We've got a gap in the catalogue. Small furniture and metalwork shops keep asking for a floor-standing six-axis robot arm that carries a spray gun, and the ones they can buy are built for car plants. I want our own, about 300 a year, sold through integrators. It has to reach 1,950 mm from the waist axis to the wrist centre and carry 6 kg there. The three big axes should do at least 130°/s and the wrist axes 200°/s, and the waist should swing at least 150° each way so one robot can serve both sides of a booth.

It lives in a booth with solvent paint, so it must be safe among the vapours, reach IP65, and wipe clean with nothing outside for overspray to cake on or parts to snag. Keep it under 210 kg, because it often goes in with a small workshop crane, and on a patch of floor no bigger than 650 × 500 mm (plugs aside), held by M12 anchors. Guns bolt to an ISO 9409-1-50-4-M6 flange. It runs from the cabinet we already make: 220 V, six servo axes, 4,850 W of motors in all. Every booth also has clean compressed air at 4 bar.

Without the cabinet it should cost us no more than €12,000 to build. We're machine builders with our own machining and fitting shop. I can't pay for any single tool above €10,000 at this volume, and each robot gets two fitters and one hoist, so don't design something that has to be put together inside a hole.

## Design

**What the arm has to hold**

The worst static case is the arm stretched level with 6 kg on the flange. The payload alone asks 6 × 9.81 × 1.885 m = 111 N m at the shoulder. With the links, my estimate is 522 N m at the shoulder, 151 at the elbow and 8 at wrist roll and bend, to be confirmed by weighing. At full waist speed the stretched arm stores an estimated 300 J.

**Decisions**

1. **A jointed arm on a pedestal.** A gantry covering the same circle needs rails of about 2 × 1.95 = 3.9 m, which overspray would coat and the floor patch rules out. The shoulder stands 185 mm ahead of the waist, the upper arm is 835 mm, and the wrist centre is √(918² + 162²) = 932 mm from the elbow.

2. **No balancer at the shoulder.** A spring or parallel link would allow a smaller motor, but it puts pivots in the overspray. A 1.5 kW motor gives 4.77 N m × 121 × 0.85 = 491 N m, short of 522. A 2 kW motor gives 655, so the joint needs no help.

3. **Torque, axis by axis.** All are 3,000 rpm servos with brakes and absolute encoders. They add up to 1,500 + 2,000 + 750 + 400 + 100 + 100 = 4,850 W.
   - Waist: no gravity load. 4.77 N m × 119.3 × 0.8 = 455 N m; reducer 490.
   - Shoulder: needs 522, has 655; reducer 784.
   - Elbow: needs 151. 2.39 × 121 × 0.8 = 231 N m; reducer 245.
   - Roll: needs 8, has 51, set by the reducer.
   - Bend: needs 8. 0.318 × 83.3 × 0.7 = 18.5 N m.
   - Spin: 12 N m, which holds 6 kg about 200 mm off the axis.

   The reducers' own bearings carry the links. A second bearing supports the forearm at the elbow's nose and the tilt body in the far cheek of the fork.

4. **The last motor rides in the wrist.** Driving the spin axis from the elbow takes shafts and bevel gears, and couples it to the bend axis. A 0.7 kg motor in the tilt body costs about 0.7 × 9.81 × 1.8 = 12 N m at the shoulder, so it stays there. Roll and bend use 18:30 belts, which let their motors lie beside the joints.

5. **One pressurised shell against vapour.** Six flameproof motors would be heavier and dearer, and still leave the wiring to protect. Instead the whole arm is one enclosure. Clean compressed air enters at the rear panel, is blown into the base, both motor caps and the tilt body at about 110 l/min, and sweeps back to an outlet valve. The cabinet gives power only after five minutes of flow. Cast and sheet covers, twelve FKM gaskets and lip or face seals at the joints close the shell.

6. **Cables through the joints.** External hoses would be simpler but collect paint. The waist reducer is hollow, with a fixed Ø48 sleeve for the harness; a 27:99 gear pair brings its motor alongside. At shoulder and elbow the leads form a flat ribbon that rolls between two nylon channels. Four cables and an air tube go on through the hollow roll reducer.

7. **Iron below, aluminium above.** Base and turret are ductile iron with 6 mm general walls, since their weight loads no lifting axis. Upper arm, elbow, fork and tilt body are A356. The forearm is a Ø90 × 6 tube in 6061, butt welded to turned flanges. The elbow's full 612 N m peak in a weld gives 612,000 / 26,900 mm³ = 23 MPa. Welded 6061 yields at about 115 MPa, but the weld's fatigue life still has to be worked out.

8. **Stops that yield.** The two shoulder stops are mild steel cups, Ø18 with a 2 mm wall: π × 16 × 2 × 235 MPa = 24 kN. The drive's peak puts 1,960 / 0.1235 m = 16 kN on the forward one, so normal use leaves it whole. Over 15 mm of folding it takes 360 J. The waist has a mild steel post that bends. Both kinds are replaced after a full-speed overrun. The elbow has polyurethane buffers.

**Making it at 300 a year**

- *Large shells and cast covers:* sand cast with 1° draft, then milled only at seats, seams and threads. Permanent dies for shells this size would break the €10,000 tool limit.
- *Flat covers, floor plate, connector panel, motor plates, thrust rings:* laser-cut sheet, with no tooling.
- *Shafts, sleeves, flanges, nose ring, adapter, pulleys, shoulder stops:* turned. The forearm tube is sawn, then bored and bevelled at its ends. Roll shaft, waist sleeve and tilt journal are C45, hardened where seals run.
- *Waist gears:* hobbed in 16MnCr5 and case-hardened.
- *Waist stop:* turned and milled from annealed bar; its polyurethane collar is milled.
- *Four harness channels:* moulded PA6, shaped to leave a two-part mould without slides.
- *Gaskets:* cut from 1 mm FKM sheet. The encoder battery board is ordinary FR4.
- *Bought:* servos, three cycloidal and three strain wave reducers, bearings, seals, belts, flameproof sockets, purge fittings, buffers, cables and screws.

**Putting it together**

1. Lay the turret upside down in a cradle and fit the waist reducer with its gear. Lower the base on it, also upside down, drive the waist's screws from above and add the sleeve. Strap base and turret together, since the waist has no brake yet, turn them upright on the hoist, bolt the base to a raised frame with an open middle and fit the waist motor.
2. Fit the shoulder reducer, its guide and its motor. Fit both troughs in the upper arm, then hang the arm and tighten through its open hub.
3. Build the elbow on the bench with both drives, and bolt it to the arm. Bolt on the welded forearm.
4. Build the wrist on the bench, with the spin motor's leads already plugged in, and bolt it to the forearm.
5. Draw in the rest of the harness from the base, guide it through the hand holes, tie or clamp it on both sides of each joint that it crosses, and fit the panel.
6. Grease, tension the belts, close the covers, test the purge and set the zeros with a two-pin gauge.

For service, slack behind the panel lets it come 100 mm back, and a coupler in the elbow parts the wrist leads so that the roll belt can come off. Three M10 threads take lifting eyes.

**Check against the brief**

- **Reach 1,950 mm:** met on nominal sizes, by 0.5 mm; the drawings must keep the length tolerances from waist to wrist within that. The elbow's 75° upward range stops 5° short of straight, which costs 1.7 mm. With 916 mm along the forearm the links would add up to 1,950 and reach only 1,948.6 mm, so it has 918: 185 + 835 + √(918² + 162²) − 1.7 = 1,950.5 mm.
- **Payload 6 kg:** met on static torque at every axis, on the estimated link masses and with the load's centre at the tool face. The reducers' tilting-moment ratings and the motors' heat in the closed shell still have to be checked.
- **Speed:** met; at about 3,000 rpm the gearing gives 148°/s on the main axes (130 asked), 222 on roll and bend and 360 on spin (200 asked).
- **Waist swing:** met, ±175° against ±150°.
- **Mass under 210 kg:** met at the specified 185 kg. That is the estimated sum of the links, so the first robot must be weighed.
- **Floor patch:** met, 547 × 426 mm over the sockets against 650 × 500, with eight holes for M12.
- **Tool flange:** met, Ø63 with four M6 on Ø50.
- **Cabinet:** met on power, with 220 V, six axes and exactly 4,850 W. The purge also needs a controller with two intrinsically safe inputs: does your cabinet have one, or must it be added?
- **Wipe-clean outside:** partly missed. No cable or hose runs along the outside, and the supply leads end at the base's rear panel, but the stops, the elbow's buffers and many screw heads stand in the overspray, as do open threads for lifting eyes and fittings, whose plugs aren't in the model yet. The gun's hoses are the user's. Stops have to stand where the links meet them, so will you take a peelable antistatic coating on these places, at a running cost to the shops?
- **IP65:** to be tested. Ketone and ester thinners swell FKM, so gaskets must first be soaked in the shops' thinners, and changed for PTFE-faced ones if they swell.
- **Solvent vapour:** to be tested. The purge is no certificate; that takes a type test. The encoders' battery stays live while the purge is off, so its circuit must be made intrinsically safe; the model shows no current limiter.
- **€12,000 and the tool limit:** not costed. Sand castings, laser-cut sheet, stock drives and simple moulds serve them, but the parts list and every mould and pattern, with its core boxes, must be priced before release.
- **Two fitters and a hoist:** partly met. Elbow and wrist are built on the bench. On an upright base the waist's screws would have to be tightened from underneath, inside it. Base and turret are therefore joined upside down, and the screws go in from above through the base's open floor, which takes a cradle and a turn on the hoist. But the harness is tied through hand holes, and one of its ties, the base's earth lead and the floor plate are still screwed on from underneath with the arm in place, which is why the base stands on a raised frame. Assembly time to be tested. Wider hand holes would cost the arm stiffness: will you accept the present 84 mm before its pattern is made?

Weak spots: the tool flange's screws hold 6 × 5 kN × 0.15 × 8 mm = 36 N m by friction against a 34 N m peak, with a pin behind them. The 0.15 is assumed and the margin only 6%, so either the pin is shown to carry the whole peak, or the spin driver's peak current comes down. Thick places in the shoulder cap, fork and belt cover may hide small voids, so the first castings get sectioned. The upper arm's stiffness around its hand holes needs a load test.

design.py (build123d, millimetres) builds the pieces and their assembly, and ends with product, the parts list, where each made piece names the folder of its shop programs. Its other words: bodies: what moves as one, the first standing still; joins: how the copies of a body hold; joints: a tree, each at 0 in the pose drawn; couples: gears, screws, belts and cables; cables: drawn only; order: each copy with the way it comes from, and how far; show: about six seconds of the product at work; stands: false if it is held, hung or bolted down; mounted: what a wall, door or bench holds; yearly: how many are made in a year; spec: the ratings, loads, sizes and flows of such a product; drives: what moves each axis; tools: tool points with their payload. Part 1 of 5:

FILE: design.py
"""Six-axis spray painting robot, 1950 mm reach, 6 kg payload."""

from functools import cache
from itertools import groupby
from math import acos, atan2, ceil, cos, degrees, dist, hypot, pi, radians, sin, sqrt, tan
from typing import NamedTuple

from build123d import *


# ---------------------------------------------------------------- axes and links
SHOULDER_X, SHOULDER_Z = -185, 545  # J2, from the foot of J1; the robot faces -x
ARM_LENGTH = 835  # J2 to J3
ROLL_Z = 162  # J3 to the forearm's line
FOREARM_LENGTH = 918  # J3 to the wrist centre, along that line; 2 make up for the elbow's stop short of straight
FLANGE_Z = 120  # wrist centre to the tool face
LEAN, DIP, BEND = 13.4, 18.4, 42.5
SHOULDER_FORWARD, SHOULDER_BACK, ELBOW_UP, ELBOW_LOW = 95, 80, 75, 60  # the ranges, from the arm upright and the forearm level
OVERRUN = 3  # from a range's end to its buffer

SHOULDER_FRAME = Pos(SHOULDER_X, 0, SHOULDER_Z)
ARM = SHOULDER_FRAME * Rot(0, LEAN, 0)
ARM_TOP = ARM * Pos(0, 0, ARM_LENGTH)
ELBOW = ARM_TOP * Rot(0, -LEAN - DIP, 0)
FORK = ELBOW * Pos(-FOREARM_LENGTH, 0, ROLL_Z)
TILT = FORK * Rot(0, -90 - BEND, 0)

# ---------------------------------------------------------------- shop practice
DRAFT = 1  # on what leaves the sand
CORE_ROUND = 3  # on the edges of cores
STOCK = 3  # on cast faces that are machined
LEAD = 0.5  # lead-in chamfer of seats and spigots
RING_LEAD = {"lead": 2, "slope": 30}  # where an O-ring has to enter
PLAY = 0.03  # a spigot under its seat
TIGHT, SNUG = 0.02, 0.01  # on the two rings of a bearing with C3 clearance: m5 or N7, and k5 or M7
SEAL_TIGHT = 0.3  # on the steel case of a seal
GASKET, GASKET_GAP = 1, 0.8  # free and squeezed
PITCH = {3: 0.5, 4: 0.7, 5: 0.8, 6: 1, 8: 1.25, 10: 1.5, 12: 1.75}
TAP_DRILL = {3: 2.5, 4: 3.3, 5: 4.2, 6: 5, 8: 6.8, 10: 8.5, 12: 10.2}
CLEARANCE = {3: 3.4, 4: 4.5, 5: 5.5, 6: 6.6, 8: 9, 10: 11}
COUNTERBORE, DRILL_POINT = {4: 8, 5: 10, 6: 11}, 118
CAP_HEAD = {3: (5.5, 2.5), 4: (7, 3), 5: (8.5, 4), 6: (10, 5), 8: (13, 6), 10: (16, 8)}  # diameter, key
BUTTON_HEAD = {3: (5.7, 2), 4: (7.6, 2.5), 5: (9.5, 3)}
DOWEL, SMALL_DOWEL, DOWEL_PROUD = (6, 12), (4, 8), 5
SLOT_PLAY, SLOT_ROOM = 0.04, 1  # a dowel in its slot: between the flanks, and toward each end and the floor
DIAMOND = (1.4, 3)  # half diagonals of the flats on the head of a diamond pin, which clocks each wrist axis
MARK_D, MARK_DEPTH = 6, 2.5  # blind holes on turret and elbow
ZERO_D = 4  # each axis has a hole in both its links; a gauge with two pins enters them only at its zero
ON_FACE = (Align.CENTER, Align.CENTER, Align.MIN)


# Faces, named by the way they look; a screw goes in against that way.
def up(z, x=0, y=0):
    return Plane((x, y, z), (1, 0, 0), (0, 0, 1))


def down(z, x=0, y=0):
    return Plane((x, y, z), (1, 0, 0), (0, 0, -1))


def near(y, x=0, z=0):
    return Plane((x, y, z), (1, 0, 0), (0, -1, 0))


def far(y, x=0, z=0):
    return Plane((x, y, z), (1, 0, 0), (0, 1, 0))


def front(x, z=0, y=0):
    return Plane((x, y, z), (0, 0, 1), (-1, 0, 0))


def rear(x, z=0, y=0):
    return Plane((x, y, z), (0, 0, 1), (1, 0, 0))


def rim_of(face, angle, r):
    """The face that looks outward from a cylinder which stands on another face."""
    return Plane(face.location * Rot(0, 0, angle) * rear(r).location)


def polar(radius, angle):
    return radius * cos(radians(angle)), radius * sin(radians(angle))


def circle_of(count, d, start=0):
    return [polar(d / 2, start + k * 360 / count) for k in range(count)]


def corners(x, y):
    return [(x, y), (-x, y), (-x, -y), (x, -y)]


class Screws(NamedTuple):
    """The screws of one joint; grip is what lies between head and thread."""

    size: int
    length: int
    grip: float
    points: list
    kind: str = "Cap screw"


class Holes(NamedTuple):
    """Like holes in one face. thread: (size, depth); sink: a counterbore's (diameter, depth); pointed: it ends in the drill's point."""

    face: Plane
    points: list
    d: float
    depth: float
    through: bool = False
    thread: tuple = ()
    sink: tuple = ()
    reamed: bool = False
    pointed: bool = False

    def places(self):
        return [self.face.location * Pos(point) for point in self.points]


class Seat(NamedTuple):
    """A bore or a round spot face, from its floor up to its mouth; spare: what stays in its middle; slope: the lead-in's angle to the axis."""

    floor: Plane
    d: float
    height: float = STOCK + 2
    lead: float = 0
    spare: float = 0
    slope: float = 45


class Flat(NamedTuple):
    """A milled face or shallow pocket."""

    floor: Plane
    length: float
    width: float
    height: float = STOCK + 4
    corner: float = 0
    lead: float = 0

    def rim(self, grow=0):
        return [(*p, self.corner + grow) for p in corners(self.length / 2 + grow, self.width / 2 + grow)]


def tapped(face, screws, wall=0):
    """Threads for those screws: blind, or through a wall."""
    size, pitch = screws.size, PITCH[screws.size]
    depth = wall or ceil(screws.length - screws.grip + 2 * pitch)
    return Holes(face, screws.points, TAP_DRILL[size], wall or depth + ceil(3 * pitch), bool(wall), (size, depth))


def threaded(face, points, size, depth, through=False):
    return tapped(face, Screws(size, depth, 0, points), depth * through)


def passing(face, screws, wall, sink=0):
    return Holes(face, screws.points, CLEARANCE[screws.size], wall, True, sink=(COUNTERBORE[screws.size], sink) if sink else ())


def dowelled(face, point, dowel=DOWEL):
    return Holes(face, [point], dowel[0], dowel[1] / 2 + 0.8, reamed=True)


def slip_slot(face, point):
    """Takes the free end of a reducer's dowel, after the pilot has entered. It points at the pilot, which alone centres; its flanks clock."""
    d, depth = DOWEL[0], DOWEL_PROUD + SLOT_ROOM
    return Flat(Plane(face.location * Pos(*point, -depth)), d + 2 * SLOT_ROOM, d + SLOT_PLAY, depth, d / 2 - 0.25, LEAD)


def mark(face, d=ZERO_D):
    return Holes(face, [(0, 0)], d, MARK_DEPTH)


def lean(length):
    """What the draft takes over that length."""
    return length * tan(radians(DRAFT))


# ---------------------------------------------------------------- bought drives, to catalogue sizes
class Servo(NamedTuple):
    """An AC servo motor with its encoder, and a brake that holds so many N m; without a key its shaft has a flat."""

    watts: int
    frame: float
    corner: float
    pilot_d: float
    pilot: float
    circle: float
    screw: int
    flange: float
    stator: float
    brake: float
    encoder: float
    shaft_d: float
    shaft: float
    key: float
    end_thread: int
    plug: float
    grams: int
    holds: float

    def screws(self, length=0):
        return Screws(self.screw, length, self.flange, circle_of(4, self.circle, 45))


class Cycloid(NamedTuple):
    """A two-stage cycloidal reducer with its main bearings, from the motor's side to the output face."""

    flange_d: float
    pilot_d: float
    pilot: float
    flange: float
    length: float
    out_d: float
    bore: float
    case_screws: Screws
    out_screws: Screws
    dowel: tuple
    grams: int


class Pulley(NamedTuple):
    """A timing pulley from its hub on; its one flange lies next to the hub, or at the far end."""

    teeth: int
    bore: float
    flange_at_hub: bool = True


class Buffer(NamedTuple):
    """A polyurethane cylinder that is bonded to a steel plate with a stud."""

    d: float
    high: float
    stud: Screws


class Socket(NamedTuple):
    """A flameproof receptacle: a barrel on a square flange, and a body that goes through the panel."""

    point: tuple
    flange: float
    barrel_d: float
    body_d: float

    def screws(self):
        return Screws(5, 10, SOCKET_FLANGE, corners(*[self.flange / 2 - 6] * 2))


class Fitting(NamedTuple):
    """A bulkhead fitting: its body stands inside the panel, and its threaded stub goes through it."""

    point: tuple
    length: float
    bore: float = 0
    d: float = 22
    stub: float = 15


WAIST_MOTOR = Servo(1500, 130, 21, 110, 6, 145, 8, 12, 112, 34, 26, 22, 40, 6, 6, 22, 7200, 15)
SHOULDER_MOTOR = WAIST_MOTOR._replace(watts=2000, stator=124, grams=8400)
ELBOW_MOTOR = Servo(750, 80, 10, 70, 3, 90, 6, 10, 82, 34, 24, 19, 35, 6, 5, 14, 3300, 4)
ROLL_MOTOR = Servo(400, 60, 7, 50, 3, 70, 5, 7, 68, 30, 22, 14, 30, 0, 5, 12, 1650, 1.3)
WRIST_MOTOR = Servo(100, 40, 4, 30, 2.5, 46, 4, 6, 54, 28, 18, 8, 25, 0, 3, 9, 700, 0.32)
OUTPUT_SEAT, OUTPUT_WALL, THRUST_RING = 7, 16, 5  # steel rings spread the output screws' load on the aluminium arm
WAIST_RV = Cycloid(222, 182, 14, 22, 72, 140, 72, Screws(8, 35, 22, circle_of(8, 208, 22.5)), Screws(10, 35, 18, circle_of(9, 118)), (-59, 0), 14600)
SHOULDER_RV = Cycloid(189, 160, 10, 20, 74, 136, 38, Screws(8, 35, 20, circle_of(16, 174, 11.25)), Screws(10, 35, OUTPUT_WALL + THRUST_RING, circle_of(12, 112, 15)), (56, 0), 9300)
ELBOW_RV = Cycloid(133, 113, 8, 14, 62, 94, 32, Screws(5, 25, 14, circle_of(16, 123, 11.25)), Screws(8, 35, OUTPUT_WALL + THRUST_RING, circle_of(8, 72, 22.5)), (36, 0), 3800)
WAIST_RATIO, RV_RATIO, WAVE_RATIO = 32.54, 121, 50  # from input to output, both seen from the case
WAIST_MOTOR_SCREWS, ELBOW_MOTOR_SCREWS = WAIST_MOTOR.screws(20), ELBOW_MOTOR.screws(20)
ROLL_MOTOR_SCREWS, BEND_MOTOR_SCREWS, SPIN_MOTOR_SCREWS = ROLL_MOTOR.screws(12), WRIST_MOTOR.screws(10), WRIST_MOTOR.screws(12)
SHOULDER_END_SCREW, ELBOW_END_SCREW, SPIN_END_SCREW = Screws(6, 50, 41, [(0, 0)]), Screws(5, 45, 37, [(0, 0)]), Screws(3, 10, 3, [(0, 0)])
SET_SCREW = Screws(4, 6, 0, [(0, 0)], "Set screw")
SHAFT_FLAT, KEY_LENGTH, KEY_SUNK, KEYWAY = 0.5, 22, 3.5, 2.8  # DIN 6885 A 6 x 6
O_RING_CORD, O_RING_GROOVE = 2, (2.7, 1.5)  # squeezed by a quarter
RUNNING = 0.05  # a side, between the parts of a bought unit
CENTRE_BEARING, NOSE_BEARING, CHEEK_BEARING = (65, 85, 10), (85, 110, 13), (45, 58, 7)  # 6813, 6817, 6809
SLEEVE_SEAL, SHOULDER_SEAL, ELBOW_SEAL, NOSE_SEAL, CHEEK_SEAL = (55, 70, 8), (36, 52, 7), (30, 45, 7), (90, 110, 8), (45, 58, 5)
GREASE_PLUG, DRAIN_PLUG = Screws(8, 8, 0, [], "Grease plug"), Screws(12, 12, 0, [(0, 0)], "Grease plug")
BUFFER = Buffer(20, 15, Screws(6, 8, 0, [(0, 0)]))
CRUSH_D, CRUSH_WALL, CRUSH_HIGH = 18, 2, 30  # the shoulder's two stops fold at 24 kN for 18 mm
CRUSH_SCREW = Screws(5, 10, CRUSH_WALL, [(0, 0)], "Button screw")
EYE, EYE_SEAT_D, EYE_SEAT_SUNK = Screws(10, 17, 0, [(0, 0)]), 26, 1.5  # a DIN 580 lifting eye, fitted only for transport, and the spot face for its collar
EARTH_WASHER = 0.6  # serrated, drawn flat
LUG_SCREW = Screws(5, 12, 1 + EARTH_WASHER, [(0, 0)])  # holds an earth lead on a bare spot face

# ---------------------------------------------------------------- harness
# Each lead's place in the bundle, J1 to J6: across the ribbon, off its middle, and its diameter.
POWER = [(-4, 10, 8), (4, 10, 8), (4, 3, 6), (10, 3, 6), (-5.5, 2.5, 5), (-10.5, 2.5, 5)]
SIGNAL = [(x, y, 4.5) for x, y in ((-10, 7.3), (10.2, 8.3), (4, -2.3), (10, -2.3), (-5.5, -2.3), (-10.5, -2.3))]
AIR, SHOULDER_AIR, EARTH = (-1, 2, 4), (0, 15, 4), (-1, -1.5, 3)
RIBBON, WRIST_LEADS = (POWER[k:] + SIGNAL[k:] + [AIR] for k in (2, 4))
TRUNK = POWER + SIGNAL + [AIR, SHOULDER_AIR]
SPIN_LEADS = [(0, 2.5, 5), (0, -2.3, 4.5), (0, 7, 4)]  # J6's two and the air, one on the other
TIE_WIDTH, TIE_BAND, TIE_BITE, TIE_REACH, TIE_LIFT = 8, 2, 0.4, 14, 11  # the band lies so far behind its screw, and the ribbon's middle so far over the boss
TIE_SCREW = Screws(5, 12, 3, [(0, 0)], "Button screw")
# The loops at J2 and J3 roll in nylon channels: a guide round the reducer, and a trough in the upper arm that faces it.
CHANNEL_WALL, CHANNEL_DRAFT, CHANNEL_CORNERS, CHANNEL_ROOM = 1.8, 0.5, (1.5, 0.9), 2  # corners outside and inside; room to the cast wall
GUIDE_MOUTH, TROUGH_MOUTH, TROUGH_BACK, TROUGH_FOOT_D = 96, 100, 176, 11.5
GUIDE_GAPS, GUIDE_BRIDGES = ((308, 362), (-2, 62)), ((35, 90, 145), (215, 265, 320))  # the ribbon comes in at the gap; bridges keep the leg that lies still in its lane
BRIDGE_Y, BRIDGE_ARC, BRIDGE_DRAFT = 75, 14, 3
GUIDE_PEG, PEG_ANGLES, PEG_Y, PEG_SUNK = Screws(6, 20, 0, [(0, 0)], "Set screw"), (10, 290), 85, 10
TROUGH_SCREWS = [Screws(4, 10, 2.5, [polar(r, angle) for angle in angles]) for r, angles in ((88, (192, 278)), (64.5, (76, 157)))]

# ---------------------------------------------------------------- base
FOOT, FOOT_CORNER, FOOT_PARTING, FOOT_TOP, PAD_TOP = 426, 45, 13, 16, 20
FOOT_RELIEF, FOOT_RELIEF_WIDTH, PAD_GAP = 4, 120, 190
ANCHOR_D, ANCHOR_SPOT, ANCHORS = 14, 28, corners(181, 138) + corners(138, 181)  # for M12 bolts
DRUM_R, DRUM_TOP, DRUM_BLEND = 189, 273, 12
RIM_SEAL_D, RIM_SEAL_SUNK, RIM_BORE_R, RIM_SHELF = 355, 4, 169, 9  # the drum's rim and the turret's skirt are widened inward, so that seat and lip lie well off the cored edge
BOX_REAR, BOX_HALF, BOX_TOP, BOX_BLEND = 304, 107, 255, 25
BOX_Z = (FOOT_TOP + BOX_TOP) / 2
IRON_WALL = 6
DECK_LOW, DECK_HIGH, DECK_BOSS_R, DECK_RIBS, CARRIER_Z = 150, 160, 80, 6, 164
DECK_VENT_D, DECK_VENTS, WIDE_VENT_D, WIDE_VENTS = 9, circle_of(6, 260), 16, circle_of(6, 316)[1:]
NOZZLE_POINT, NOZZLE_THREAD, NOZZLE_NUT = (135, 35), 8, (12, 14)  # blows purge air into the room over the deck
DECK_UNDER = CARRIER_Z - WAIST_RV.out_screws.grip
FLOOR_Z, FLOOR_D, FLOOR_OPENING, FLOOR_SHEET, FLOOR_FLANGE = 8, 340, 300, 2, 10
FLOOR_SCREWS = Screws(5, 10, FLOOR_SHEET + GASKET_GAP, circle_of(12, 322, 15), "Button screw")
PANEL_HIGH, PANEL_WIDE, PANEL_SHEET, PANEL_RIM = 233, 203, 4, 18
PANEL_SCREWS = Screws(5, 12, PANEL_SHEET + GASKET_GAP, corners(108, 55) + corners(70, 93) + [(0, 93), (0, -93)], "Button screw")
SOCKETS = Socket((-42, 27), 66, 52, 50), Socket((-42, -40), 56, 42, 40)  # power, signals
SOCKET_FLANGE, SOCKET_HIGH, SOCKET_DEEP = 6, 25, 14
EARTH_POINT, EARTH_NUT, EARTH_SCREW = (-80, 70), (8, 4.7), Screws(5, 16, EARTH_WASHER + PANEL_SHEET + LUG_SCREW.grip, [(0, 0)])
INLET, OUTLET, SWITCH, SENSOR_SOCKET = FITTINGS = Fitting((-82, -66), 20, 8, 26, 27), Fitting((40, -70), 40, 10), Fitting((40, 70), 34), Fitting((80, -70), 16)  # of the purge
PURGE_THREAD, PURGE_NUT, INLET_PORTS, AIR_BORE = (16, 1.5), (20, 5), circle_of(3, 12), 2.5
BOARD_X, BOARD, BOARD_THICK, STANDOFF_D, STANDOFF_HIGH = 55, (64, 110), 1.6, 4.2, 12
BOARD_SCREWS, BOARD_PLUG_X = Screws(3, 6, BOARD_THICK, corners(27, 50), "Button screw"), -26
CELL_X, CELL_PITCH, CELL_PEG_D, CELL_PEG = -13.4, 17.7, 2.64, (6, 23.24)  # three Keystone 2460 holders
STOP_X, STOP_NECK_X, STOP_END_X, STOP_WIDTH, STOP_NOSE, STOP_TOP = 193, 210, 235, 40, 7, 292
STOP_FOOT, STOP_MOUTH, STOP_SHANK_D, STOP_CORNER = 172, 205, 28, 3  # the waist stop's shank stands in a socket, and bends over its mouth
CROSS_PIN, CROSS_PIN_Z = (10, 50), 188
COLLAR, COLLAR_CORNER, COLLAR_SQUEEZE, STOP_ROOM = (54, 90, 25), 9, 0.5, 60  # a collar of polyurethane closes the pocket in which it bends
STOP_BOSS = [(250, 53, 222), (246, 38, 195), (240, 26, 162)]  # rear end, half width and underside of the steps round collar, pocket and socket
STOP_MIDDLE, STOP_LENGTH = (STOP_X + STOP_END_X) / 2, STOP_END_X - STOP_X
COLLAR_WINDOW = STOP_LENGTH - COLLAR_SQUEEZE, STOP_WIDTH - 2 * COLLAR_SQUEEZE
DRAIN_ANGLE, DRAIN_Z, DRAIN_R, DRAIN_RIB, DRAIN_SUNK = 100, 155, 34, 22, 12  # old grease leaves under the waist reducer, through a rib
SLEEVE_D, SLEEVE_BORE, SLEEVE_LENGTH, SLEEVE_RING_Z = SLEEVE_SEAL[0], 48, 142, 13
SLEEVE_SCREWS = Screws(5, 12, 4, circle_of(4, 67, 45))

# ---------------------------------------------------------------- turret
DISC_R, DISC_BOTTOM, DISC_TOP, DISC_PLATE = 186, DRUM_TOP + 1, 321, 10
HOUSING_HALF, BACK_R = 92, 232
BARREL_R, BARREL_END, CAP_SEAM, CAP_END, CAP_SKIRT, CAP_BEVEL = 109, 98, -122, -206, 43, 30
LOBE_X, LOBE_Z = 57, -114  # the bulge over the motor's plugs, from J2
CAP_SCREWS = Screws(6, 20, 9 + GASKET_GAP, [*(polar(97, angle) for angle in (70, 180, 250)), (97, -75)])
CAP_SLOT_WAYS = 70, 180, 250, 0
POST_X, POST_Y, POST_D, POST_TOP = -13, 140, 28, 424
FAR_POST_Y, FAR_EYE_Y, FAR_POST_TOP = 157, 119, 415  # the arm's back lands on a stop on the far post
HORN_ANGLE, HORN_R, HORN_Y = 23, (114, 133), (66, 122)  # carries the arm's forward stop, on the barrel
HORN_STOP_R, HORN_STOP_Y = 123.5, 112.5
PAD_X, PAD_Z, PAD_LENGTH, PAD_HEIGHT, PAD_RISE, PAD_HOLES = 86, 402, 76, 46, 6, corners(27, 8)
LUG_R, LUG_WIDTH, LUG_Z, LUG_HEIGHT = 207, 20, 288, 22  # it meets the waist stop at 176 degrees
TURRET_BLEND, BOSS_BLEND = 4, 2
LID_SLOPE, LID_LENGTH, LID_BULGE, LID_CORNER, LID_OPENING = 21.8, 288, 21, 18, (246, 146)
LID_HEIGHT, LID_EAVES, LID_CREST, LID_EDGE = 32, 11, 28, 7
LID = Plane(Pos(63, 0, 490) * Rot(0, LID_SLOPE, 0))
LID_SCREWS = Screws(5, 16, 7 + GASKET_GAP, corners(129, 79) + corners(43, 79), "Painted screw")
GEAR_MODULE, PINION_TEETH, WHEEL_TEETH, PRESSURE_ANGLE, BACKLASH = 1.5, 27, 99, 20, 0.06
WAIST_MOTOR_X, WAIST_MOTOR_Z = GEAR_MODULE * (PINION_TEETH + WHEEL_TEETH) / 2, 283
MOTOR_SEAT = WAIST_MOTOR.pilot + 1
WAIST_RV_Z = CARRIER_Z + WAIST_RV.length
SPIGOT_Z, SPIGOT_R, TURRET_FLOOR = WAIST_RV_Z - WAIST_RV.pilot, 114, 268
WHEEL_Z, WHEEL_WIDTH, WHEEL_BORE, PINION_WIDTH, PINION_LENGTH = 244, 16, 70, 18, 32
WHEEL_SCREWS = Screws(5, 16, 9, circle_of(6, 84))
PINION_HUB_D = 35
CENTRE_BEARING_Z, TURRET_PLUGS = 261, [(-30, 60), (-30, -60)]
BEARING_RELIEF_D, BEARING_RELIEF = 79, 1  # the turret bears on the 6813's outer ring only, and the inner ring turns clear of the sleeve's seal
SLEEVE_SEAL_Z = CENTRE_BEARING_Z + CENTRE_BEARING[2] + BEARING_RELIEF
OUTPUT_Y = 80  # where both reducers meet the upper arm
SHOULDER_RV_Y, SHOULDER_MOTOR_Y, SHOULDER_MOTOR_TURN = OUTPUT_Y - SHOULDER_RV.length, -14, -64
SHOULDER_PLUGS, SHOULDER_PLUG_WALL = [(0, 72), (0, -72)], 15  # old grease leaves here, beside the motor
RIBBON_X, RIBBON_Y = -93.5, 60  # where the harness rises into the shoulder
SHOULDER_ZERO = 232
ALU_WALL = 5

# ---------------------------------------------------------------- upper arm
HUB_Z, HUB_R, CUP_R, CHAMBER_R = (0, ARM_LENGTH), (111, 92), (76, 54), (101, 78)  # at J2 and at J3
HUB_FACE, ARM_NEAR, ARM_PARTING, ARM_FAR, HUB_FAR, ARM_WALL = 103, 130, 140, 185, 210, 7
ELBOW_DOME_R = HUB_R[1] - 0.8  # where the elbow hub stands out of the beam's far side
HUB_WALL, SWELL_Z = 10, (92, 360)  # the beam thickens toward the shoulder between these heights
BOW_FRONT_R, BOW_REAR_R, BOW_REAR_X, BOW_Z = 985, 1190, 152, 430
HUB_SEAL_D, HUB_SEAL_SUNK, LIP_PRESSED = (210, 166), 3, 0.7
WINDOWS, WINDOW_D, WINDOW_RIM_Y, ARM_RIBBON_Y = [(48, 206, 235), (43, 191, 645)], 84, 174, 158  # two rimmed hand holes, over the harness ties
PIER_D, PIER_ANGLE = (32, 26), -30  # a pier beside each hand hole runs from the near wall to the rim, and feeds it as it freezes
WEB_Y, WEB_SLOTS = 123, ((172, 294), (62, 166))  # a web ties each cup to the near wall, but for the arc in which the harness rolls
CUP_WINDOWS, CUP_WINDOW_Y = ((232, 84), (117, 60)), (148, 190)  # angle and width: the loops are laid through the cups
ARM_COVER_D, ARM_COVER_SHEET, ARM_COVER_SUNK = (178, 132), 3, 1.5
ARM_COVER_SCREWS = [Screws(4, 10, ARM_COVER_SHEET + GASKET_GAP, circle_of(6, d - 14), "Button screw") for d in ARM_COVER_D]
HUB_LUG_ANGLE, HUB_LUG_FAR = HORN_ANGLE - SHOULDER_FORWARD - OVERRUN, 186  # lands on the horn's stop
BACK_RIB, BACK_RIB_D = (122, 163), 44  # inside the arm's back, where it lands on its stop
STOP_PIN, PIN_TIGHT, PIN_PROUD, PIN_BOSS_R = (20, 60), 0.03, 25, 20  # between the elbow's two buffers
PIN_ANGLE, ELBOW_ZERO = 90 - (ELBOW_UP - ELBOW_LOW) / 2, 310
ARM_EYE_Y, EYE_FLAT_Y, EYE_FLAT_SUNK = 158, 141, 6  # a flat on the pin's boss seats the third lifting eye

# ---------------------------------------------------------------- elbow
CASE_HALF, CASE_HIGH, CASE_CHAMFER, CASE_REAR, CASE_OPENING = 74, 77, 16, 106, 119  # the box round the roll drive
NOSE_R, NOSE_X, NOSE_LENGTH, NOSE_BORE, CONE_LENGTH = 70, -129, 25, 114, 30
KNUCKLE_R, KNUCKLE_BORE_R, KNUCKLE_SEAM, KNUCKLE_CAP_END, KNUCKLE_BEVEL = 86, 76, -108, -160, 12
KNUCKLE_SCREWS = Screws(5, 16, 7 + GASKET_GAP, circle_of(4, 152))
NECK_HALF, NECK_CHAMFER, KNUCKLE_BLEND = 62, 17, 3
BAR_X, BAR_WIDTH, BAR_LENGTH, BAR_TOP = (-80, 48), 20, 62, ROLL_Z + 85
DOG_X, DOG_Y, DOG_Z, DOG_PAD = 102, (75, 97), (-30, 9), (90, 52)  # a stop on the knuckle's front, and its pad
DOG_BUFFER_X, ROOF_MARK = 95, (-55, -40)
PIN_R = dist((0, 0), (DOG_BUFFER_X, DOG_Z[1] + BUFFER.high + STOP_PIN[0] / 2))
REAR_PLATE, DOME_R, DOME_HIGH = 7, 60, 28
REAR_SCREWS = Screws(5, 16, REAR_PLATE + GASKET_GAP, corners(48, 66), "Painted screw")
ELBOW_RV_Y, ELBOW_MOTOR_Y, ELBOW_MOTOR_TURN = OUTPUT_Y - ELBOW_RV.length, -2, -45
ELBOW_LOOP_R, ELBOW_LOOP_Y = 65, 60
ELBOW_PLUGS, ELBOW_PLUG_WALL = [(0, 48), (0, -48)], 15  # old grease leaves here, beside the motor
ROLL_SEAT_X, ROLL_WALL, ROLL_OUT_X, ROLL_PLATE_X = -82, 16, -120, -38
ROLL_CASE_SCREWS = Screws(4, 30, 22, circle_of(12, 102, 15))
ROLL_OUT_SCREWS = Screws(4, 45, 35, circle_of(12, 74, 15))
NOSE_SCREWS, NOSE_ACCESS_D = Screws(4, 30, 20, circle_of(8, 122, 22.5)), 7.5  # they go in last, through the roll shaft's flange
ROLL_DOWEL = (37, 0)
ROLL_FIXTURE = circle_of(2, 96, 150) + circle_of(2, 102, 90)  # holes by which the housing is held while its nose is bored
BELT_PITCH, BELT_WIDTH, BELT_BACK, MOTOR_TEETH, DRIVEN_TEETH = 5, 9, 1.7, 18, 30  # HTD 5M
GROOVE_DEPTH, GROOVE_R, GROOVE_FLARE, TOOTH_TIP_R = 2.16, 1.6, 6, 0.48  # ISO 13050 H5M
PULLEY_FACE, PULLEY_FLANGE, PULLEY_HUB = 11, 1.5, 7
ROLL_DRIVER, ROLL_DRIVEN = Pulley(MOTOR_TEETH, ROLL_MOTOR.shaft_d), Pulley(DRIVEN_TEETH, 36)
BEND_DRIVER, BEND_DRIVEN = Pulley(MOTOR_TEETH, WRIST_MOTOR.shaft_d), Pulley(DRIVEN_TEETH, 8, False)
ROLL_CENTRES, BEND_CENTRES = 41.4, 139.7  # for belts of 205 and 400
ROLL_MOTOR_Z, ROLL_BELT_X = ROLL_Z - ROLL_CENTRES, -58
ROLL_PLATE_SHEET, BEND_PLATE_SHEET, PLATE_SLOT = 5, 4, 3  # the motors slide to tension their belts
ROLL_PLATE_SCREWS = Screws(4, 12, ROLL_PLATE_SHEET, corners(11, 43))
ROLL_HOLLOW_D, ROLL_RECESS_D, ROLL_CASE_D, ROLL_PILOT_D = 29, 60, 110, 85  # size 25 hollow strain wave unit
ROLL_SLEEVE_D, ROLL_SLEEVE_BORE, ROLL_SLEEVE_LENGTH = 27, 23, 70
ROLL_SLEEVE_SCREWS = Screws(3, 8, 3, circle_of(3, 36), "Button screw")
COUPLER, COUPLER_POINT = (30, 20, 36), (28, 30, ROLL_Z + 50)  # parts the wrist's leads, so that the roll belt comes off
COUPLER_SCREWS = Screws(4, 12, 4, [(0, 22), (0, -22)])

# ---------------------------------------------------------------- forearm and wrist
TUBE_D, TUBE_WALL, TUBE_SPIGOT_D = 90, 6, 84
BACKING_D, BACKING, FLANGE_BORE, WELD_LAND, WELD_BEVEL = 80, 8, 72, 1, 50  # the tube's bored and bevelled ends are butt welded over a backing spigot on each flange
SHAFT_LENGTH, SHAFT_FLANGE_R = 44, 67
TUBE_X = ROLL_OUT_X - SHAFT_LENGTH
TUBE_REAR_SCREWS = Screws(6, 16, 7, circle_of(12, 110, 15), "Painted screw")
TUBE_FRONT_SCREWS = Screws(5, 16, 8, circle_of(12, 108, 15), "Painted screw")
TUBE_REAR_R, TUBE_NECK_R, TUBE_NECK, TUBE_SPIGOT, TUBE_DOWEL = 65, 48, 13, 4, (55, 0)
HEAD_R, CHEEK_HIGH, COVER_REAR, COVER_REAR_HIGH = 60, 50, 223, 53
GAP_HALF, GAP_END, NEAR_CHEEK, FAR_CHEEK = 41, 112, -56, 55
ROOT_R, ROOT_X = 61, 241
TUBE_LENGTH = FOREARM_LENGTH + TUBE_X - ROOT_X - TUBE_REAR_SCREWS.grip - TUBE_FRONT_SCREWS.grip - 2 * TUBE_NECK
COVER_FACE, COVER_RIB, COVER_BOSS_R, COVER_RIB_HALF, COVER_SLOPE_X, COVER_WALL = -80, 8, 43, 33, 173, 4
COVER_POINTS, COVER_REAR_POINTS = [(-52, 0), (103, 43), (103, -43)], [(214, 45), (214, -45)]
COVER_SCREWS, COVER_REAR_SCREWS = Screws(4, 25, 18 + GASKET_GAP, COVER_POINTS), Screws(4, 10, 3 + GASKET_GAP, COVER_REAR_POINTS)
DUCT_PLATE, DUCT_RIB, DUCT_TAPER = 5, 21, 5  # the far cover
DUCT_SCREWS = Screws(4, 12, DUCT_PLATE + GASKET_GAP, COVER_POINTS + COVER_REAR_POINTS, "Button screw")
BEND_SEAT_Y, BEND_OUT_Y, BEND_BELT_Y, BEND_PILOT_D, WAVE_D, WAVE_FLANGE_D = -50, -34, -75.5, 16, 62, 79
BEND_CASE_SCREWS = Screws(4, 16, 8, circle_of(8, 71, 22.5))
BEND_OUT_SCREWS, BEND_DOWEL = Screws(4, 16, 8, circle_of(6, 27, 30)), (13.5, 0)
BEND_PLATE_SCREWS = Screws(4, 10, BEND_PLATE_SHEET, corners(14, 31))
CHEEK_SHOULDER_Y, JOURNAL_BORE, JOURNAL_Y, JOURNAL_WALL_Y = 53, 30, 36, 30
JOURNAL_SCREWS = Screws(3, 25, FAR_CHEEK - JOURNAL_Y, circle_of(6, 37.5))
GROMMET_Y, GROMMET_LENGTH, GROMMET_LANE, GROMMET_VENT = 40, 6, 6, 8
TILT_HALF, TILT_TAIL, TILT_FACE, TILT_TAIL_HIGH, TILT_HEAD_HIGH, TILT_CHAMFER = 39, -71, 68, 44, 50, 10
ADAPTER_THICK, SPIN_LENGTH, SPIN_OUT_D, SPIN_PILOT_D = 7, 30, 38, 38
SPIN_MOTOR_Z, SPIN_Z = TILT_FACE - 3, TILT_FACE + ADAPTER_THICK
SPIN_CASE_SCREWS = Screws(4, 25, 14, circle_of(6, 71), "Painted screw")
TOOL_D, TOOL_RECESS_D, TOOL_RECESS, TOOL_CIRCLE = 63, 31.5, 6, 50  # ISO 9409-1-50-4-M6: tools centre on the rim, h8, or in the recess, H7
TOOL_NECK_D, TOOL_HEAD, TOOL_WELL_D = 48, 11, 24
TOOL_SCREWS, TOOL_DOWEL = Screws(4, 12, 5, circle_of(6, 16, 30)), (-15, 0)


# ================================================================ features
def post(face, d, height, mode=Mode.ADD, points=((0, 0),)):
    """Cylinders that stand on a face."""
    with Locations(*(face.location * Pos(point) for point in points)):
        Cylinder(d / 2, height, align=ON_FACE, mode=mode)


def boss_under(face, height, points=((0, 0),), d=14):
    """Takes bosses for blind threads out of the core in hand."""
    post(face.offset(-height), d, height, Mode.SUBTRACT, points)


def slab(x, y, z, mode=Mode.ADD):
    """A box between three pairs of coordinates."""
    with Locations((min(x), min(y), min(z))):
        Box(*(abs(b - a) for a, b in (x, y, z)), align=Align.MIN, mode=mode)


def machine(cuts):
    """Takes seats, flats and holes out of the part in hand."""
    for cut in cuts.values():
        tools = []
        if isinstance(cut, Seat):
            r, h, c, inner = cut.d / 2, cut.height, cut.lead, cut.spare / 2
            mouth = [(r, h - c), (r + (c + 0.1) * tan(radians(cut.slope)), h + 0.1), (inner, h + 0.1)] if c else [(r, h), (inner, h)]
            tools.append(cut.floor.location * spun([(inner, 0), (r, 0), *mouth]))
        elif isinstance(cut, Flat):
            tools.append(cut.floor.location * Solid.extrude(shape(cut.rim()), (0, 0, cut.height)))
            if cut.lead:
                mouth = Solid.extrude(shape(cut.rim(cut.lead)), (0, 0, 2 * cut.lead))
                tools.append(cut.floor.offset(cut.height - cut.lead).location * mouth.chamfer(cut.lead, None, mouth.edges().group_by(Axis.Z)[0]))
        else:
            end = cut.depth + 0.5 * cut.through
            wide, deep = cut.thread or cut.sink or (cut.d, end)
            steps = [(wide / 2, -end)] if deep >= cut.depth else [(wide / 2, -deep), (cut.d / 2, -deep), (cut.d / 2, -end)]
            hole = spun([(0, 0.5), (wide / 2, 0.5), *steps, (0, -end - cut.pointed * cut.d / 2 / tan(radians(DRILL_POINT / 2)))])
            tools += [place * hole for place in cut.places()]
        add(tools, mode=Mode.SUBTRACT)


def chamfered(points):
    """The corners of an outline; a third number chamfers that corner."""
    out = []
    for before, here, after in zip(points[-1:] + points, points, points[1:] + points[:1]):
        size = here[2] if len(here) > 2 else 0
        for other in (before, after) if size else (after,):
            share = size / dist(here[:2], other[:2])
            out.append((here[0] + (other[0] - here[0]) * share, here[1] + (other[1] - here[1]) * share))
    return out


def shape(points):
    """A face through corners; a third number rounds that corner."""
    face = Face(Wire.make_polygon([p[:2] for p in points]))
    for x, y, radius in (p for p in points if len(p) > 2 and p[2]):
        face = face.fillet_2d(radius, [face.vertices().sort_by_distance((x, y, 0))[0]])
    return face if face.normal_at().Z > 0 else -face


def spun(points):
    """A half section (r, z) swept about z; a third number rounds that corner."""
    return Solid.revolve(Plane.XZ * shape(points), 360, Axis.Z)


def wrapped(circles, grow=0):
    """The face inside a band drawn anticlockwise round circles (x, y, r); a negative r is a hollow."""
    circles = [(Vector(x, y), r + grow) for x, y, r in circles]
    normals = [degrees(atan2((b - a).Y, (b - a).X) - acos(max(-1, min(1, round((ra - rb) / (b - a).length, 12))))) for (a, ra), (b, rb) in zip(circles, circles[1:] + circles[:1])]
    arcs = []
    for (centre, r), start, end in zip(circles, normals[-1:] + normals, normals):
        sweep = (end - start) % 360 if r > 0 else -((start - end) % 360)
        arcs.append([centre + polar(r, start + sweep * share) for share in (0, 0.5, 1)])
    edges = []
    for arc, following in zip(arcs, arcs[1:] + arcs[:1]):
        edges.append(Edge.make_three_point_arc(*arc))
        if (arc[2] - following[0]).length > 0.001:
            edges.append(Edge.make_line(arc[2], following[0]))
    return Face(Wire(edges))


def meet(a, ra, b, rb):
    """Where two circles cross, left of the way from a to b."""
    span = dist(a, b)
    turn = degrees(atan2(b[1] - a[1], b[0] - a[0]) + acos((ra**2 + span**2 - rb**2) / (2 * ra * span)))
    return a[0] + polar(ra, turn)[0], a[1] + polar(ra, turn)[1]


def drafted(face, outline, ahead, behind=0, draft=DRAFT):
    """An outline on the parting plane, drawn out to each side with draft."""
    with BuildPart() as body:
        if ahead:
            add(Solid.extrude_taper(outline, (0, 0, ahead), draft))
        if behind:
            add(Solid.extrude_taper(outline, (0, 0, behind), draft).mirror(Plane.XY))
    return face.location * body.part


def edges_where(builder, holds):
    return builder.edges().filter_by(lambda e: all(holds(e @ t) for t in (0, 0.3, 1)))


def edges_at(builder, axis, value):
    """The edges that lie in one plane square to an axis."""
    return edges_where(builder, lambda p: abs(p.dot(axis.direction) - value) < 0.001)


def turn(profile, mode=Mode.ADD):
    """Revolves a half section (r, z) in the part in hand; a third number chamfers that corner."""
    revolve(Plane.XZ * shape(chamfered(profile)), Axis.Z, mode=mode)


def band(d, bore, low, high):
    return [(bore / 2, low), (d / 2, low), (d / 2, high), (bore / 2, high)]


def spigot(d, play=PLAY):
    """The radius of what slides into a seat of that diameter."""
    return (d - play) / 2


# ================================================================ base
def base_box(end, wall=0):
    half, low, high = BOX_HALF - wall, FOOT_PARTING + wall, BOX_TOP - wall
    x, y = polar(DRUM_R - 0.5, 39)
    side = [(end, half), (100, half)] if wall else [(end, half), (x + (y - half) * y / x, half, BOX_BLEND), (x, y), (100, y)]
    with BuildPart() as box:
        add(drafted(up(low), shape([*side, *((p[0], -p[1], *p[2:]) for p in reversed(side))]), high - low))
        fillet(edges_at(box, Axis.Z, high).filter_by(lambda e: abs(e.center().Y) > 1 and e.center().X > 140), 6)
    return box.part


def drum_r(z):
    return DRUM_R - lean(z - FOOT_TOP)


def base_outside(box_end=BOX_REAR + STOCK + lean(BOX_TOP)):
    outline = shape([(*p, FOOT_CORNER) for p in corners(FOOT / 2, FOOT / 2)])
    with BuildSketch() as feet:
        add(outline)
        offset(amount=-1)
        Rectangle(FOOT_RELIEF_WIDTH, FOOT, mode=Mode.SUBTRACT)
        Rectangle(FOOT, FOOT_RELIEF_WIDTH, mode=Mode.SUBTRACT)
        Circle(FLOOR_D / 2 + 8, mode=Mode.SUBTRACT)
    with BuildSketch() as pads:
        add(outline)
        offset(amount=-3)
        Rectangle(PAD_GAP, FOOT, mode=Mode.SUBTRACT)
        Rectangle(FOOT, PAD_GAP, mode=Mode.SUBTRACT)
        Circle(DRUM_R + DRUM_BLEND + 2, mode=Mode.SUBTRACT)
    with BuildPart() as base:
        add(drafted(up(FOOT_PARTING), outline, FOOT_TOP - FOOT_PARTING, FOOT_PARTING - FOOT_RELIEF))
        fillet(edges_at(base, Axis.Z, FOOT_TOP), 2.5)
        for foot in feet.faces():
            add(drafted(up(FOOT_RELIEF), foot, 0, FOOT_RELIEF + STOCK))
        for pad in pads.faces():
            add(drafted(up(FOOT_TOP), pad, PAD_TOP - FOOT_TOP, draft=35))
        top, skirt = DRUM_TOP + STOCK, DRUM_R + DRUM_BLEND + 1
        add(spun([(0, FOOT_TOP - 1), (skirt, FOOT_TOP - 1), (skirt, FOOT_TOP), (DRUM_R, FOOT_TOP, DRUM_BLEND), (drum_r(top), top), (0, top)]))
        add(base_box(box_end))
        pocket = shape([(*p, 6) for p in corners(COLLAR[0] / 2 - STOCK, STOP_ROOM / 2)])
        add(drafted(up(BOX_TOP + 1, STOP_MIDDLE), pocket, 0, BOX_TOP + 1 - STOP_MOUTH), mode=Mode.SUBTRACT)
    return base.part


BASE_TIE, BASE_EARTH = Plane((106, 0, 106), (-1, 0, 0), (0, 0, -1)), down(104, 122, -42)
NOZZLE_FACE, CROSS_PIN_FACE = down(DECK_LOW, *NOZZLE_POINT), rear(STOP_BOSS[-1][0], CROSS_PIN_Z)
DRAIN = rim_of(up(DRAIN_Z), DRAIN_ANGLE, drum_r(DRAIN_Z))

def base_room():
    """The cored rooms under and over the deck, and in the connection box"""
    bore, boss, flange = SLEEVE_D / 2 - STOCK, DECK_BOSS_R, FLOOR_Z + FLOOR_FLANGE
    inner = lambda z, radius=0: (drum_r(z) - IRON_WALL, z, radius)
    with BuildPart() as box:
        add(base_box(BOX_REAR - PANEL_RIM, IRON_WALL))
        fillet(box.faces().sort_by(Axis.X)[-1].edges() + edges_at(box, Axis.Z, FOOT_PARTING + IRON_WALL).filter_by(Axis.X), CORE_ROUND)
        slab((BOX_REAR - PANEL_RIM - 10, BOX_REAR + 15), (PANEL_RIM - PANEL_WIDE / 2, PANEL_WIDE / 2 - PANEL_RIM), (BOX_Z + PANEL_RIM - PANEL_HIGH / 2, BOX_Z - PANEL_RIM + PANEL_HIGH / 2))
        turn([(0, 0), (drum_r(0), 0), (drum_r(DRUM_TOP), DRUM_TOP), (0, DRUM_TOP)], Mode.SUBTRACT)
        for end, half, low in STOP_BOSS:
            extrude(up(low, end - 50) * shape([(*p, 8) for p in corners(50, half)]), BOX_TOP - low, mode=Mode.SUBTRACT)
    with BuildPart() as room:
        add(spun([(0, -10), (FLOOR_OPENING / 2, -10), (FLOOR_OPENING / 2, flange), inner(flange, 6), inner(DECK_LOW, 5), (boss + 6, DECK_LOW), (boss, DECK_UNDER - STOCK),
                  (bore, DECK_UNDER - STOCK), (bore, CARRIER_Z + STOCK), (WAIST_RV.out_d / 2 - STOCK, CARRIER_Z + STOCK), (WAIST_RV.out_d / 2 - STOCK, CARRIER_Z + OUTPUT_SEAT), (boss, CARRIER_Z + OUTPUT_SEAT),
                  (boss + 6, DECK_HIGH), inner(DECK_HIGH, 5), inner(DRUM_TOP - RIM_SHELF - 1, CORE_ROUND), (RIM_BORE_R, DRUM_TOP - RIM_SHELF, 2), (RIM_BORE_R, DRUM_TOP + 15), (0, DRUM_TOP + 15)]))
        for k in range(DECK_RIBS):
            rib = shape([(boss + 2, DECK_LOW + 5), (boss + 2, DECK_UNDER - STOCK), (DRUM_R, DECK_LOW - 40), (DRUM_R, DECK_LOW + 5)])
            add(Rot(0, 0, 30 + k * 360 / DECK_RIBS) * Solid.extrude(near(3) * rib, (0, -6, 0)), mode=Mode.SUBTRACT)
        boss_under(BASE_TIE, DRAIN_Z - BASE_TIE.origin.Z)
        boss_under(BASE_EARTH.offset(STOCK), DRAIN_Z + STOCK - BASE_EARTH.origin.Z)
        boss_under(DRAIN, drum_r(DRAIN_Z) - boss + 2, d=DRAIN_RIB)
        boss_under(down(FLOOR_Z), 16, FLOOR_SCREWS.points)
        extrude(rear(150, 80) * shape([(*p, 15) for p in corners(48, 68)]), 50)
        add(box)
    return room.part


BASE_CUTS = {
    "vents": Holes(up(DECK_HIGH), DECK_VENTS, DECK_VENT_D, DECK_HIGH - DECK_LOW, True),
    "wide vents": Holes(up(DECK_HIGH), WIDE_VENTS, WIDE_VENT_D, DECK_HIGH - DECK_LOW, True),
    "nozzle thread": threaded(NOZZLE_FACE, [(0, 0)], NOZZLE_THREAD, DECK_HIGH - DECK_LOW, True),
    "feet": Flat(down(0), FOOT + 10, FOOT + 10),
    "floor recess": Seat(down(FLOOR_Z), FLOOR_D + 4, 6),
    "deck underside": Seat(down(DECK_UNDER), 2 * DECK_BOSS_R - 10),
    "sleeve mouth": Seat(down(DECK_UNDER + 2), SLEEVE_D, 2, 2 * LEAD),
    "rim": Seat(up(DRUM_TOP), 2 * DRUM_R),
    "rim seal seat": Seat(up(DRUM_TOP - RIM_SEAL_SUNK), RIM_SEAL_D, RIM_SEAL_SUNK, LEAD),
    "carrier seat": Seat(up(CARRIER_Z), WAIST_RV.out_d, OUTPUT_SEAT, LEAD),
    "sleeve bore": Seat(up(DECK_UNDER - 1), SLEEVE_D, WAIST_RV.out_screws.grip + 2),
    "collar seat": Flat(up(BOX_TOP - COLLAR[2], STOP_MIDDLE), *COLLAR[:2], COLLAR[2] + 1, COLLAR_CORNER),
    "stop socket": Seat(up(STOP_FOOT, STOP_MIDDLE), STOP_SHANK_D, STOP_MOUTH - STOP_FOOT, 2 * LEAD),
    "earth face": Seat(BASE_EARTH, 24),
    "panel face": Flat(rear(BOX_REAR, BOX_Z), 250, 230, 12),
    "anchor holes": Holes(up(PAD_TOP), ANCHORS, ANCHOR_D, PAD_TOP, True, sink=(ANCHOR_SPOT, 1.5)),
    "floor plate threads": tapped(down(FLOOR_Z), FLOOR_SCREWS),
    "carrier screw holes": passing(up(CARRIER_Z), WAIST_RV.out_screws, WAIST_RV.out_screws.grip),
    "dowel slot": slip_slot(up(CARRIER_Z), WAIST_RV.dowel),
    "sleeve threads": tapped(down(DECK_UNDER), SLEEVE_SCREWS),
    "cross pin hole": Holes(CROSS_PIN_FACE, [(0, 0)], CROSS_PIN[0], CROSS_PIN[1] + 1, reamed=True),
    "panel threads": tapped(rear(BOX_REAR, BOX_Z), PANEL_SCREWS),
    "tie thread": tapped(BASE_TIE, TIE_SCREW),
    "earth thread": tapped(BASE_EARTH, LUG_SCREW),
    "drain recess": Holes(DRAIN, [(0, 0)], 14, DRAIN_SUNK, pointed=True),
    "drain": tapped(DRAIN.offset(-DRAIN_SUNK), DRAIN_PLUG)._replace(depth=drum_r(DRAIN_Z) - DRAIN_SUNK - DRAIN_R, pointed=True),
    "drain mouth": Holes(up(CARRIER_Z), [polar(DRAIN_R, DRAIN_ANGLE)], 6, CARRIER_Z - DRAIN_Z, pointed=True),
    "waist zero": mark(rim_of(up(DRUM_TOP - 14), 90, drum_r(DRUM_TOP - 14))),
}


def make_base():
    with BuildPart() as base:
        add(base_outside())
        add(base_room(), mode=Mode.SUBTRACT)
        machine(BASE_CUTS)
    return base.part


# ================================================================ turret
def shoulder(y, looks=near):
    return looks(y, SHOULDER_X, SHOULDER_Z)


def teardrop(grow=0):
    """The shoulder's outline at the parting: the barrel, and the lobe that hangs from it."""
    blend = 30
    return wrapped([(0, 0, BARREL_R), (*polar(BARREL_R + blend + 0.5, 252), -blend), (LOBE_X, LOBE_Z, BARREL_R - LOBE_X)], grow)


def on_lid(along, above):
    point = LID.from_local_coords((along, 0, above))
    return point.X, point.Z


def housing_profile(roof=STOCK + lean(HOUSING_HALF), floor=300):
    """The turret's side under its sloping lid, before front and back are shaped."""
    start, end = (on_lid(share * LID_LENGTH, roof) for share in (-0.6, 0.7))
    return shape([(-260, floor), (end[0], floor), end, start, (-260, start[1])])


def flare(wall=0):
    """The turret's front and back, swept about J1: the front leans out to carry the shoulder, the back to house the motor."""
    with BuildPart() as body:
        with BuildSketch(Plane.XZ):
            with BuildLine():
                neck = ThreePointArc((163 - wall, 305), (184 - wall, 387), (245 - wall, 458))
                Polyline(neck @ 1, (245 - wall, SHOULDER_Z - 30), (0, SHOULDER_Z - 30), (0, 305), neck @ 0)
            make_face()
        revolve(axis=Axis.Z)
        split(bisect_by=Plane.YZ, keep=Keep.BOTTOM)
        slab((-125, 100), (-100, 100), (305, 600))
        add(spun([(0, 305), (DISC_R - 5 - 1.35 * wall, 305), (BACK_R - wall, 362 + 0.4 * wall, 90 - wall), (BACK_R - wall, 600), (0, 600)]).split(Plane.YZ))
    return body.part


def horn_outline():
    """The forward stop about J2: a radial face, a back that runs out on the barrel, and a low root that ties it to the housing's roof."""
    root = [polar(BARREL_R - 7, -24), polar(BARREL_R + 3, -24), polar(BARREL_R + 3, -12), (BARREL_R + 3, 0)]
    return Rot(0, 0, HORN_ANGLE) * shape([(BARREL_R - 9, 0), *root, (HORN_R[1], 0, 2), (HORN_R[1] - 2, 13, 10), (*polar(HORN_R[0] + 6, 18), 30), polar(BARREL_R - 5, 33), polar(BARREL_R - 9, 33)])


def turret_outside(bottom=SPIGOT_Z - STOCK):
    with BuildPart() as disc:
        post(up(bottom), 2 * DISC_R, 200)
        add(drafted(near(0), shape([(-250, 100), (250, 100), (250, DISC_TOP + 2), (-250, DISC_TOP + 2)]), 200, 200), mode=Mode.INTERSECT)
        fillet(disc.edges().filter_by(GeomType.ELLIPSE), 3)
    with BuildPart() as housing:
        add(drafted(near(0), housing_profile(), HOUSING_HALF, HOUSING_HALF))
        add(flare(), mode=Mode.INTERSECT)
        sides = edges_at(housing, Axis.Y, HOUSING_HALF) + edges_at(housing, Axis.Y, -HOUSING_HALF)
        fillet(sides.filter_by(lambda e: e.center().X > 150), 6)
    with BuildPart() as posts:  # for the lifting eyes
        half = POST_D / 2 + lean(POST_Y)
        for top, reaches in ((POST_TOP, (POST_Y + POST_D / 2, 0)), (FAR_POST_TOP, (0, FAR_POST_Y + POST_D / 2))):
            add(drafted(near(0, POST_X), shape([(-half, DISC_TOP - 8), (half, DISC_TOP - 8), (half, top + lean(POST_Y)), (-half, top + lean(POST_Y))]), *reaches))
        fillet(posts.edges().filter_by(lambda e: abs(e.center().Y) > POST_Y and abs(e.tangent_at().Z) > 0.9), POST_D / 2 - 1)
    with BuildPart() as horn:
        add(drafted(shoulder(HORN_Y[0]), horn_outline(), 0, HORN_Y[1] - HORN_Y[0]))
        add(drafted(shoulder(HORN_Y[1] + 1), Face(Wire.make_circle(HORN_R[0] + 0.5)), HORN_Y[1] + 2 - BARREL_END), mode=Mode.SUBTRACT)
    with BuildPart() as turret:
        add([disc.part, housing.part, posts.part])
        on_disc = edges_where(turret, lambda p: abs(p.Z - DISC_TOP) < 2.5).filter_by(lambda e: abs((e @ 0.5).Y) > 1 and hypot((e @ 0.5).X, (e @ 0.5).Y) < DISC_R - 8)
        fillet(on_disc + edges_where(turret, lambda p: abs(abs(p.Y) - HOUSING_HALF) < 0.01 and abs(p.X - POST_X) < POST_D), TURRET_BLEND)
        add(drafted(shoulder(0), teardrop(), STOCK - CAP_SEAM))
        add(drafted(shoulder(0), Face(Wire.make_circle(BARREL_R)), 0, BARREL_END + STOCK))
        add(drafted(near(1 - HOUSING_HALF, PAD_X, PAD_Z), shape([(*p, 4) for p in corners(PAD_LENGTH / 2, PAD_HEIGHT / 2)]), PAD_RISE + 1, draft=10))
        add(drafted(near(0, 15 - LUG_R, LUG_Z), shape([(*p, 2) for p in corners(15, LUG_HEIGHT / 2)]), LUG_WIDTH / 2, LUG_WIDTH / 2))
        round_pad = edges_where(turret, lambda p: abs(p.Y + HOUSING_HALF) < 0.01 and dist((p.X, p.Z), (PAD_X, PAD_Z)) < PAD_LENGTH * 0.7)
        fillet(round_pad + edges_where(turret, lambda p: abs(hypot(p.X, p.Y) - DISC_R) < 0.01 and dist(tuple(p), (-DISC_R, 0, LUG_Z)) < LUG_HEIGHT), BOSS_BLEND)
        add(horn)
    return turret.part


SHOULDER_MOTOR_FACE = Plane(shoulder(SHOULDER_MOTOR_Y).location * Rot(0, 0, SHOULDER_MOTOR_TURN))
TURRET_TIE = Plane((RIBBON_X - 10, RIBBON_Y + TIE_LIFT, 426), (0, 0, 1), (0, -1, 0))
FORWARD_STOP_FACE = Plane(shoulder(HORN_Y[0]).location * Rot(0, 0, HORN_ANGLE) * near(0, HORN_STOP_R).location * Rot(DRAFT, 0, 0) * Pos(0, HORN_Y[0] - HORN_STOP_Y))
BACK_STOP_FACE, EYE_FACES = up(FAR_POST_TOP - EYE_SEAT_SUNK, POST_X, FAR_POST_Y), (up(POST_TOP - EYE_SEAT_SUNK, POST_X, -POST_Y), up(FAR_POST_TOP - EYE_SEAT_SUNK, POST_X, FAR_EYE_Y))


def peg_face(k, r):
    """Where the peg that holds a harness guide crosses that radius, in the frame of J2 or J3."""
    return rim_of(near(PEG_Y), PEG_ANGLES[k], r)


def well(wall=0, rearward=0):
    """The pit in which the waist motor stands."""
    half = WAIST_MOTOR.frame / 2 + 5 + wall
    return shape([(WAIST_MOTOR_X + x + rearward * (x > 0), y, 28 + wall) for x, y in corners(half, half)])


def turret_underside():
    """The core under the disc, round the spigot that carries the waist reducer"""
    rim, plate = DISC_R - IRON_WALL - 1, DISC_TOP - DISC_PLATE
    with BuildPart() as pit:
        extrude(up(TURRET_FLOOR) * well(IRON_WALL, 40), 60)
        add(spun([(0, 200), (RIM_BORE_R - 6, 200), (RIM_BORE_R - 6, DISC_BOTTOM + 4), (DISC_R, DISC_BOTTOM + 4), (DISC_R, 340), (0, 340)]), mode=Mode.INTERSECT)
        post(up(SPIGOT_Z + 10, WAIST_MOTOR_X), 64, 40)
    with BuildPart() as room:
        add(spun([(SPIGOT_R, 200), (DISC_R + 5, 200), (DISC_R + 5, DISC_BOTTOM - STOCK), (RIM_BORE_R, DISC_BOTTOM - STOCK), (RIM_BORE_R, DISC_BOTTOM + 6, 3), (rim, DISC_BOTTOM + 14, 5),
                  (rim - 0.5, plate, 5), (SPIGOT_R, plate, 5)]))
        add(pit, mode=Mode.SUBTRACT)
        extrude(up(LUG_Z - LUG_HEIGHT / 2, -rim) * shape([(*p, 8) for p in corners(11, 30)]), 40, mode=Mode.SUBTRACT)  # backs the lug
    return room.part
